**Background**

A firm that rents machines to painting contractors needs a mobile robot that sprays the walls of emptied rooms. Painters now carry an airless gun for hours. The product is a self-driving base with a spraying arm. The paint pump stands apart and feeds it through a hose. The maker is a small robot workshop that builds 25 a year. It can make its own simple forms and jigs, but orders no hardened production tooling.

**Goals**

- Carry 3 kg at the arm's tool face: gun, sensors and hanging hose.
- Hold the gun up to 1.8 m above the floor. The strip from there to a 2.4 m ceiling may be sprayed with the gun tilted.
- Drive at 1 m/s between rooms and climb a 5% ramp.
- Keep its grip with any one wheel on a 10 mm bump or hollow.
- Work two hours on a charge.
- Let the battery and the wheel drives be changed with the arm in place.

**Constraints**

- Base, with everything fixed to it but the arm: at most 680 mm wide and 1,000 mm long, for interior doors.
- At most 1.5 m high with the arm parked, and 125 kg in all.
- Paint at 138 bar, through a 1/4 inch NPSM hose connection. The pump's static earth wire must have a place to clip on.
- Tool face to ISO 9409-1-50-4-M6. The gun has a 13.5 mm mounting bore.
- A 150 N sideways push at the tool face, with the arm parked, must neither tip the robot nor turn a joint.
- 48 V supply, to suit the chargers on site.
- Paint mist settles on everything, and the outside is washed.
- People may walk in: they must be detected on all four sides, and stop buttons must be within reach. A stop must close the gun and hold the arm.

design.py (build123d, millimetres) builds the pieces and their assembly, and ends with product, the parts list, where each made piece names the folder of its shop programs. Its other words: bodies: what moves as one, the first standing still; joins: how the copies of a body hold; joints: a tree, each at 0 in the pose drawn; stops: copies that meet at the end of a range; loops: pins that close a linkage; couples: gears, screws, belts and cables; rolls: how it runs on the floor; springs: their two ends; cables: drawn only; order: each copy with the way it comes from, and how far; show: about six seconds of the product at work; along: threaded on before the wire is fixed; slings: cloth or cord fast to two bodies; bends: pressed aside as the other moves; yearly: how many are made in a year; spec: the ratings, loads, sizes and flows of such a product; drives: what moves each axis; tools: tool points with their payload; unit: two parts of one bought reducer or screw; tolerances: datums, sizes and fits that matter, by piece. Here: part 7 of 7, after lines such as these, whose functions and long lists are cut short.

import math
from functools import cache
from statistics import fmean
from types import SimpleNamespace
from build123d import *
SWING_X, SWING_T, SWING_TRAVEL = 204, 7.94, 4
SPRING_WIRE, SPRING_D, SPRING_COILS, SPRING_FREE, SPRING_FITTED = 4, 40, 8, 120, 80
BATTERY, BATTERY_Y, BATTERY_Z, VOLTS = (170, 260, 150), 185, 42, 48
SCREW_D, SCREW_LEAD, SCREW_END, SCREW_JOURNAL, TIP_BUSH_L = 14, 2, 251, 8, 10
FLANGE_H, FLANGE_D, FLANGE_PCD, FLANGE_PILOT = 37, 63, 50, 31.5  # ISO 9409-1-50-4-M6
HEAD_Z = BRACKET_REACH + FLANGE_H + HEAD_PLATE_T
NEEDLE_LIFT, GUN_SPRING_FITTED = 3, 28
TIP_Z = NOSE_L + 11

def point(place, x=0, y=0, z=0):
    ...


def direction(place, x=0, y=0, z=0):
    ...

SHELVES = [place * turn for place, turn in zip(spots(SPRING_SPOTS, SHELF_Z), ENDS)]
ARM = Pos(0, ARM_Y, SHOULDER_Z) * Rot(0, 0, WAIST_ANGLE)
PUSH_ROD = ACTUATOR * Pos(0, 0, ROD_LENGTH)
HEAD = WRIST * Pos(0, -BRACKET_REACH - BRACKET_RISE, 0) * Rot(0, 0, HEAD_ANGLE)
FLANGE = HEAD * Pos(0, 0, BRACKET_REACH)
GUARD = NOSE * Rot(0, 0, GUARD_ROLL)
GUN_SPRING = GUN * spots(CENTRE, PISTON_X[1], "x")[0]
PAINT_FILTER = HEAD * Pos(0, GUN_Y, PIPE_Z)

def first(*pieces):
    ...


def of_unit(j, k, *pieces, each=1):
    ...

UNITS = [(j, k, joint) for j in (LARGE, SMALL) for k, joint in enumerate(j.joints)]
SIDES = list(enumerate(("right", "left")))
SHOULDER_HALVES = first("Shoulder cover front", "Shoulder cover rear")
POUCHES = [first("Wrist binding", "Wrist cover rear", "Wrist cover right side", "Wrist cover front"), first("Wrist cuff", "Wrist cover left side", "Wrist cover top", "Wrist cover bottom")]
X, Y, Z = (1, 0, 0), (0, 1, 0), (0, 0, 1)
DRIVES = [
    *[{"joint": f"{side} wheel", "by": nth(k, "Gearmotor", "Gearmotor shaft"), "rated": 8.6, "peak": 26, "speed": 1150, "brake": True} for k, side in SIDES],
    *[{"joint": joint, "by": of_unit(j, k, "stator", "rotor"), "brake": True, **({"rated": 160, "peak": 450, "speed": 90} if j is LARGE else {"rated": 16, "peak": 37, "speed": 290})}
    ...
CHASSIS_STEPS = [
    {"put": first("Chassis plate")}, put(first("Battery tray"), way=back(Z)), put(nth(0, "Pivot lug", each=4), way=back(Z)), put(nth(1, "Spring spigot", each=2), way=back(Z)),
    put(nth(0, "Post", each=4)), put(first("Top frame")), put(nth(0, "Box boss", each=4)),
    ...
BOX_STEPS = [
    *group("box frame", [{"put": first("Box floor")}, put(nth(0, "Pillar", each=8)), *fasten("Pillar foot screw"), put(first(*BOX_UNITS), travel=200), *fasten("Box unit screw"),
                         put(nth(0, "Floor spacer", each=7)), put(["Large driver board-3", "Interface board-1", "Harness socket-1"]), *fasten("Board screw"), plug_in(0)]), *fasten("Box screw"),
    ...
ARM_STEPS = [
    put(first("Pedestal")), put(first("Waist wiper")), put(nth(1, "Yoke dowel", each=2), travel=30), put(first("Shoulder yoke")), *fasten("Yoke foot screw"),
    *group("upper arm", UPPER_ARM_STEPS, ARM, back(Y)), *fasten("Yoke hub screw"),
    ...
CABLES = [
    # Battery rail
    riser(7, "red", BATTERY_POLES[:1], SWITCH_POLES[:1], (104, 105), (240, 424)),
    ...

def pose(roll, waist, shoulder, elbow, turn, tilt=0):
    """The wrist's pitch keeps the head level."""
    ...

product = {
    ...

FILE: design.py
    "stops": [*[{"joint": f"{side} suspension", "at": way * SWING_TRAVEL, "between": [f"Swing arm-{k + 1}", "Chassis plate-1"]} for k, side in SIDES for way in (1, -1)],
              *[{"joint": "main switch", "at": angle, "between": first("Switch knob", "Main switch")} for angle in (0, 90)],
              {"joint": "trigger", "at": 0, "between": first("Gun needle", "Gun head")}, {"joint": "trigger", "at": NEEDLE_LIFT, "between": first("Gun needle", "Gun cap")}],
    "loops": [{"between": ["push rod", "forearm"], "at": point(PUSH_ROD), "axis": direction(ARM, *Y)}],
    "couples": [*[{"follows": f"{joint} rotor", "drive": joint, "ratio": j.ratio if joint == "shoulder" else -j.ratio, "between": of_unit(j, k, "wave generator", "gear output"), "unit": True}
                  for j, k, joint in UNITS],
                {"follows": "elbow screw", "drive": "elbow stroke", "ratio": -360 / SCREW_LEAD, "between": first("Ball screw", "Ball nut"), "unit": True}],
    "springs": [{"copy": "Gun spring-1", "from": ["needle", point(GUN_SPRING)], "to": ["head", point(GUN_SPRING, z=GUN_SPRING_FITTED)]},
                *[{"copy": f"Suspension spring-{k + 1}", "from": [f"{side} swing arm", point(SHELVES[k])], "to": ["base", point(SHELVES[k], z=SPRING_FITTED)]} for k, side in SIDES]],
    "slings": [[cloth, "turret", "upper arm"] for cloth in SHOULDER_HALVES],
    # The pouches' empty folds give way to the head toward the ends of its range, and to the forearm's corners when the wrist rolls straight
    "bends": [*[[cloth, piece] for cloth in POUCHES[0][1:] for piece in first("Camera housing", "Camera lid", "Head plate")],
              *[[cloth, piece] for cloth in first("Wrist cover left side", "Wrist cover bottom") for piece in first("Wrist plate", "Forearm tube", "Forearm cover")]],
    "rolls": {"along": [0, -1, 0], "wheels": [*[[f"{side} wheel", f"Tyre-{k + 1}"] for k, side in SIDES], *[[f"castor {k + 1} wheel", f"Castor wheel-{k + 1}"] for k in range(4)]]},
    "drives": DRIVES,
    "tools": [{"on": "Tool flange-1", "at": point(FLANGE, z=FLANGE_H), "payload_kg": 3}],
    "cables": CABLES,
    "order": CHASSIS_STEPS + BOX_STEPS + ARM_STEPS,
    "show": [
        {"move": pose(roll=150, waist=8.5, shoulder=25, elbow=23, turn=-5), "seconds": 1},
        {"move": {"trigger": NEEDLE_LIFT}, "seconds": 0.2},
        {"move": pose(roll=150, waist=8.5, shoulder=-5, elbow=45, turn=-5), "seconds": 1.4},
        {"move": pose(roll=350, waist=8.5, shoulder=-5, elbow=45, turn=-5), "seconds": 0.6},
        {"move": pose(roll=350, waist=8.5, shoulder=25, elbow=23, turn=-5), "seconds": 1.4},
        {"move": pose(roll=350, waist=40, shoulder=0, elbow=39, turn=-30), "seconds": 1},
        {"move": pose(roll=350, waist=40, shoulder=0, elbow=39, turn=-30, tilt=-20), "seconds": 0.6},
        {"move": {"trigger": 0}, "seconds": 0.2},
    ],
    "spec": {"grams": 105000, "size": [None, None, 1350], "volts": VOLTS, "mates": [["Tool flange-1", "PCD 50"]],
             "loads": [{"joint": "shoulder", "newton_metres": 160}, {"on": "Head plate-1", "newtons": 150, "way": [1, 0, 0], "at": point(HEAD, z=HEAD_Z)}, {"in": "Paint pipe-1", "bar": 138}],
             "flows": [{"of": "paint", "bar": 138, "in": point(PAINT_FILTER, 117), "out": point(GUARD, z=TIP_Z + 4), "open": {"trigger": NEEDLE_LIFT}, "shut": {"trigger": 0}, "bore": 0.4}]},
}
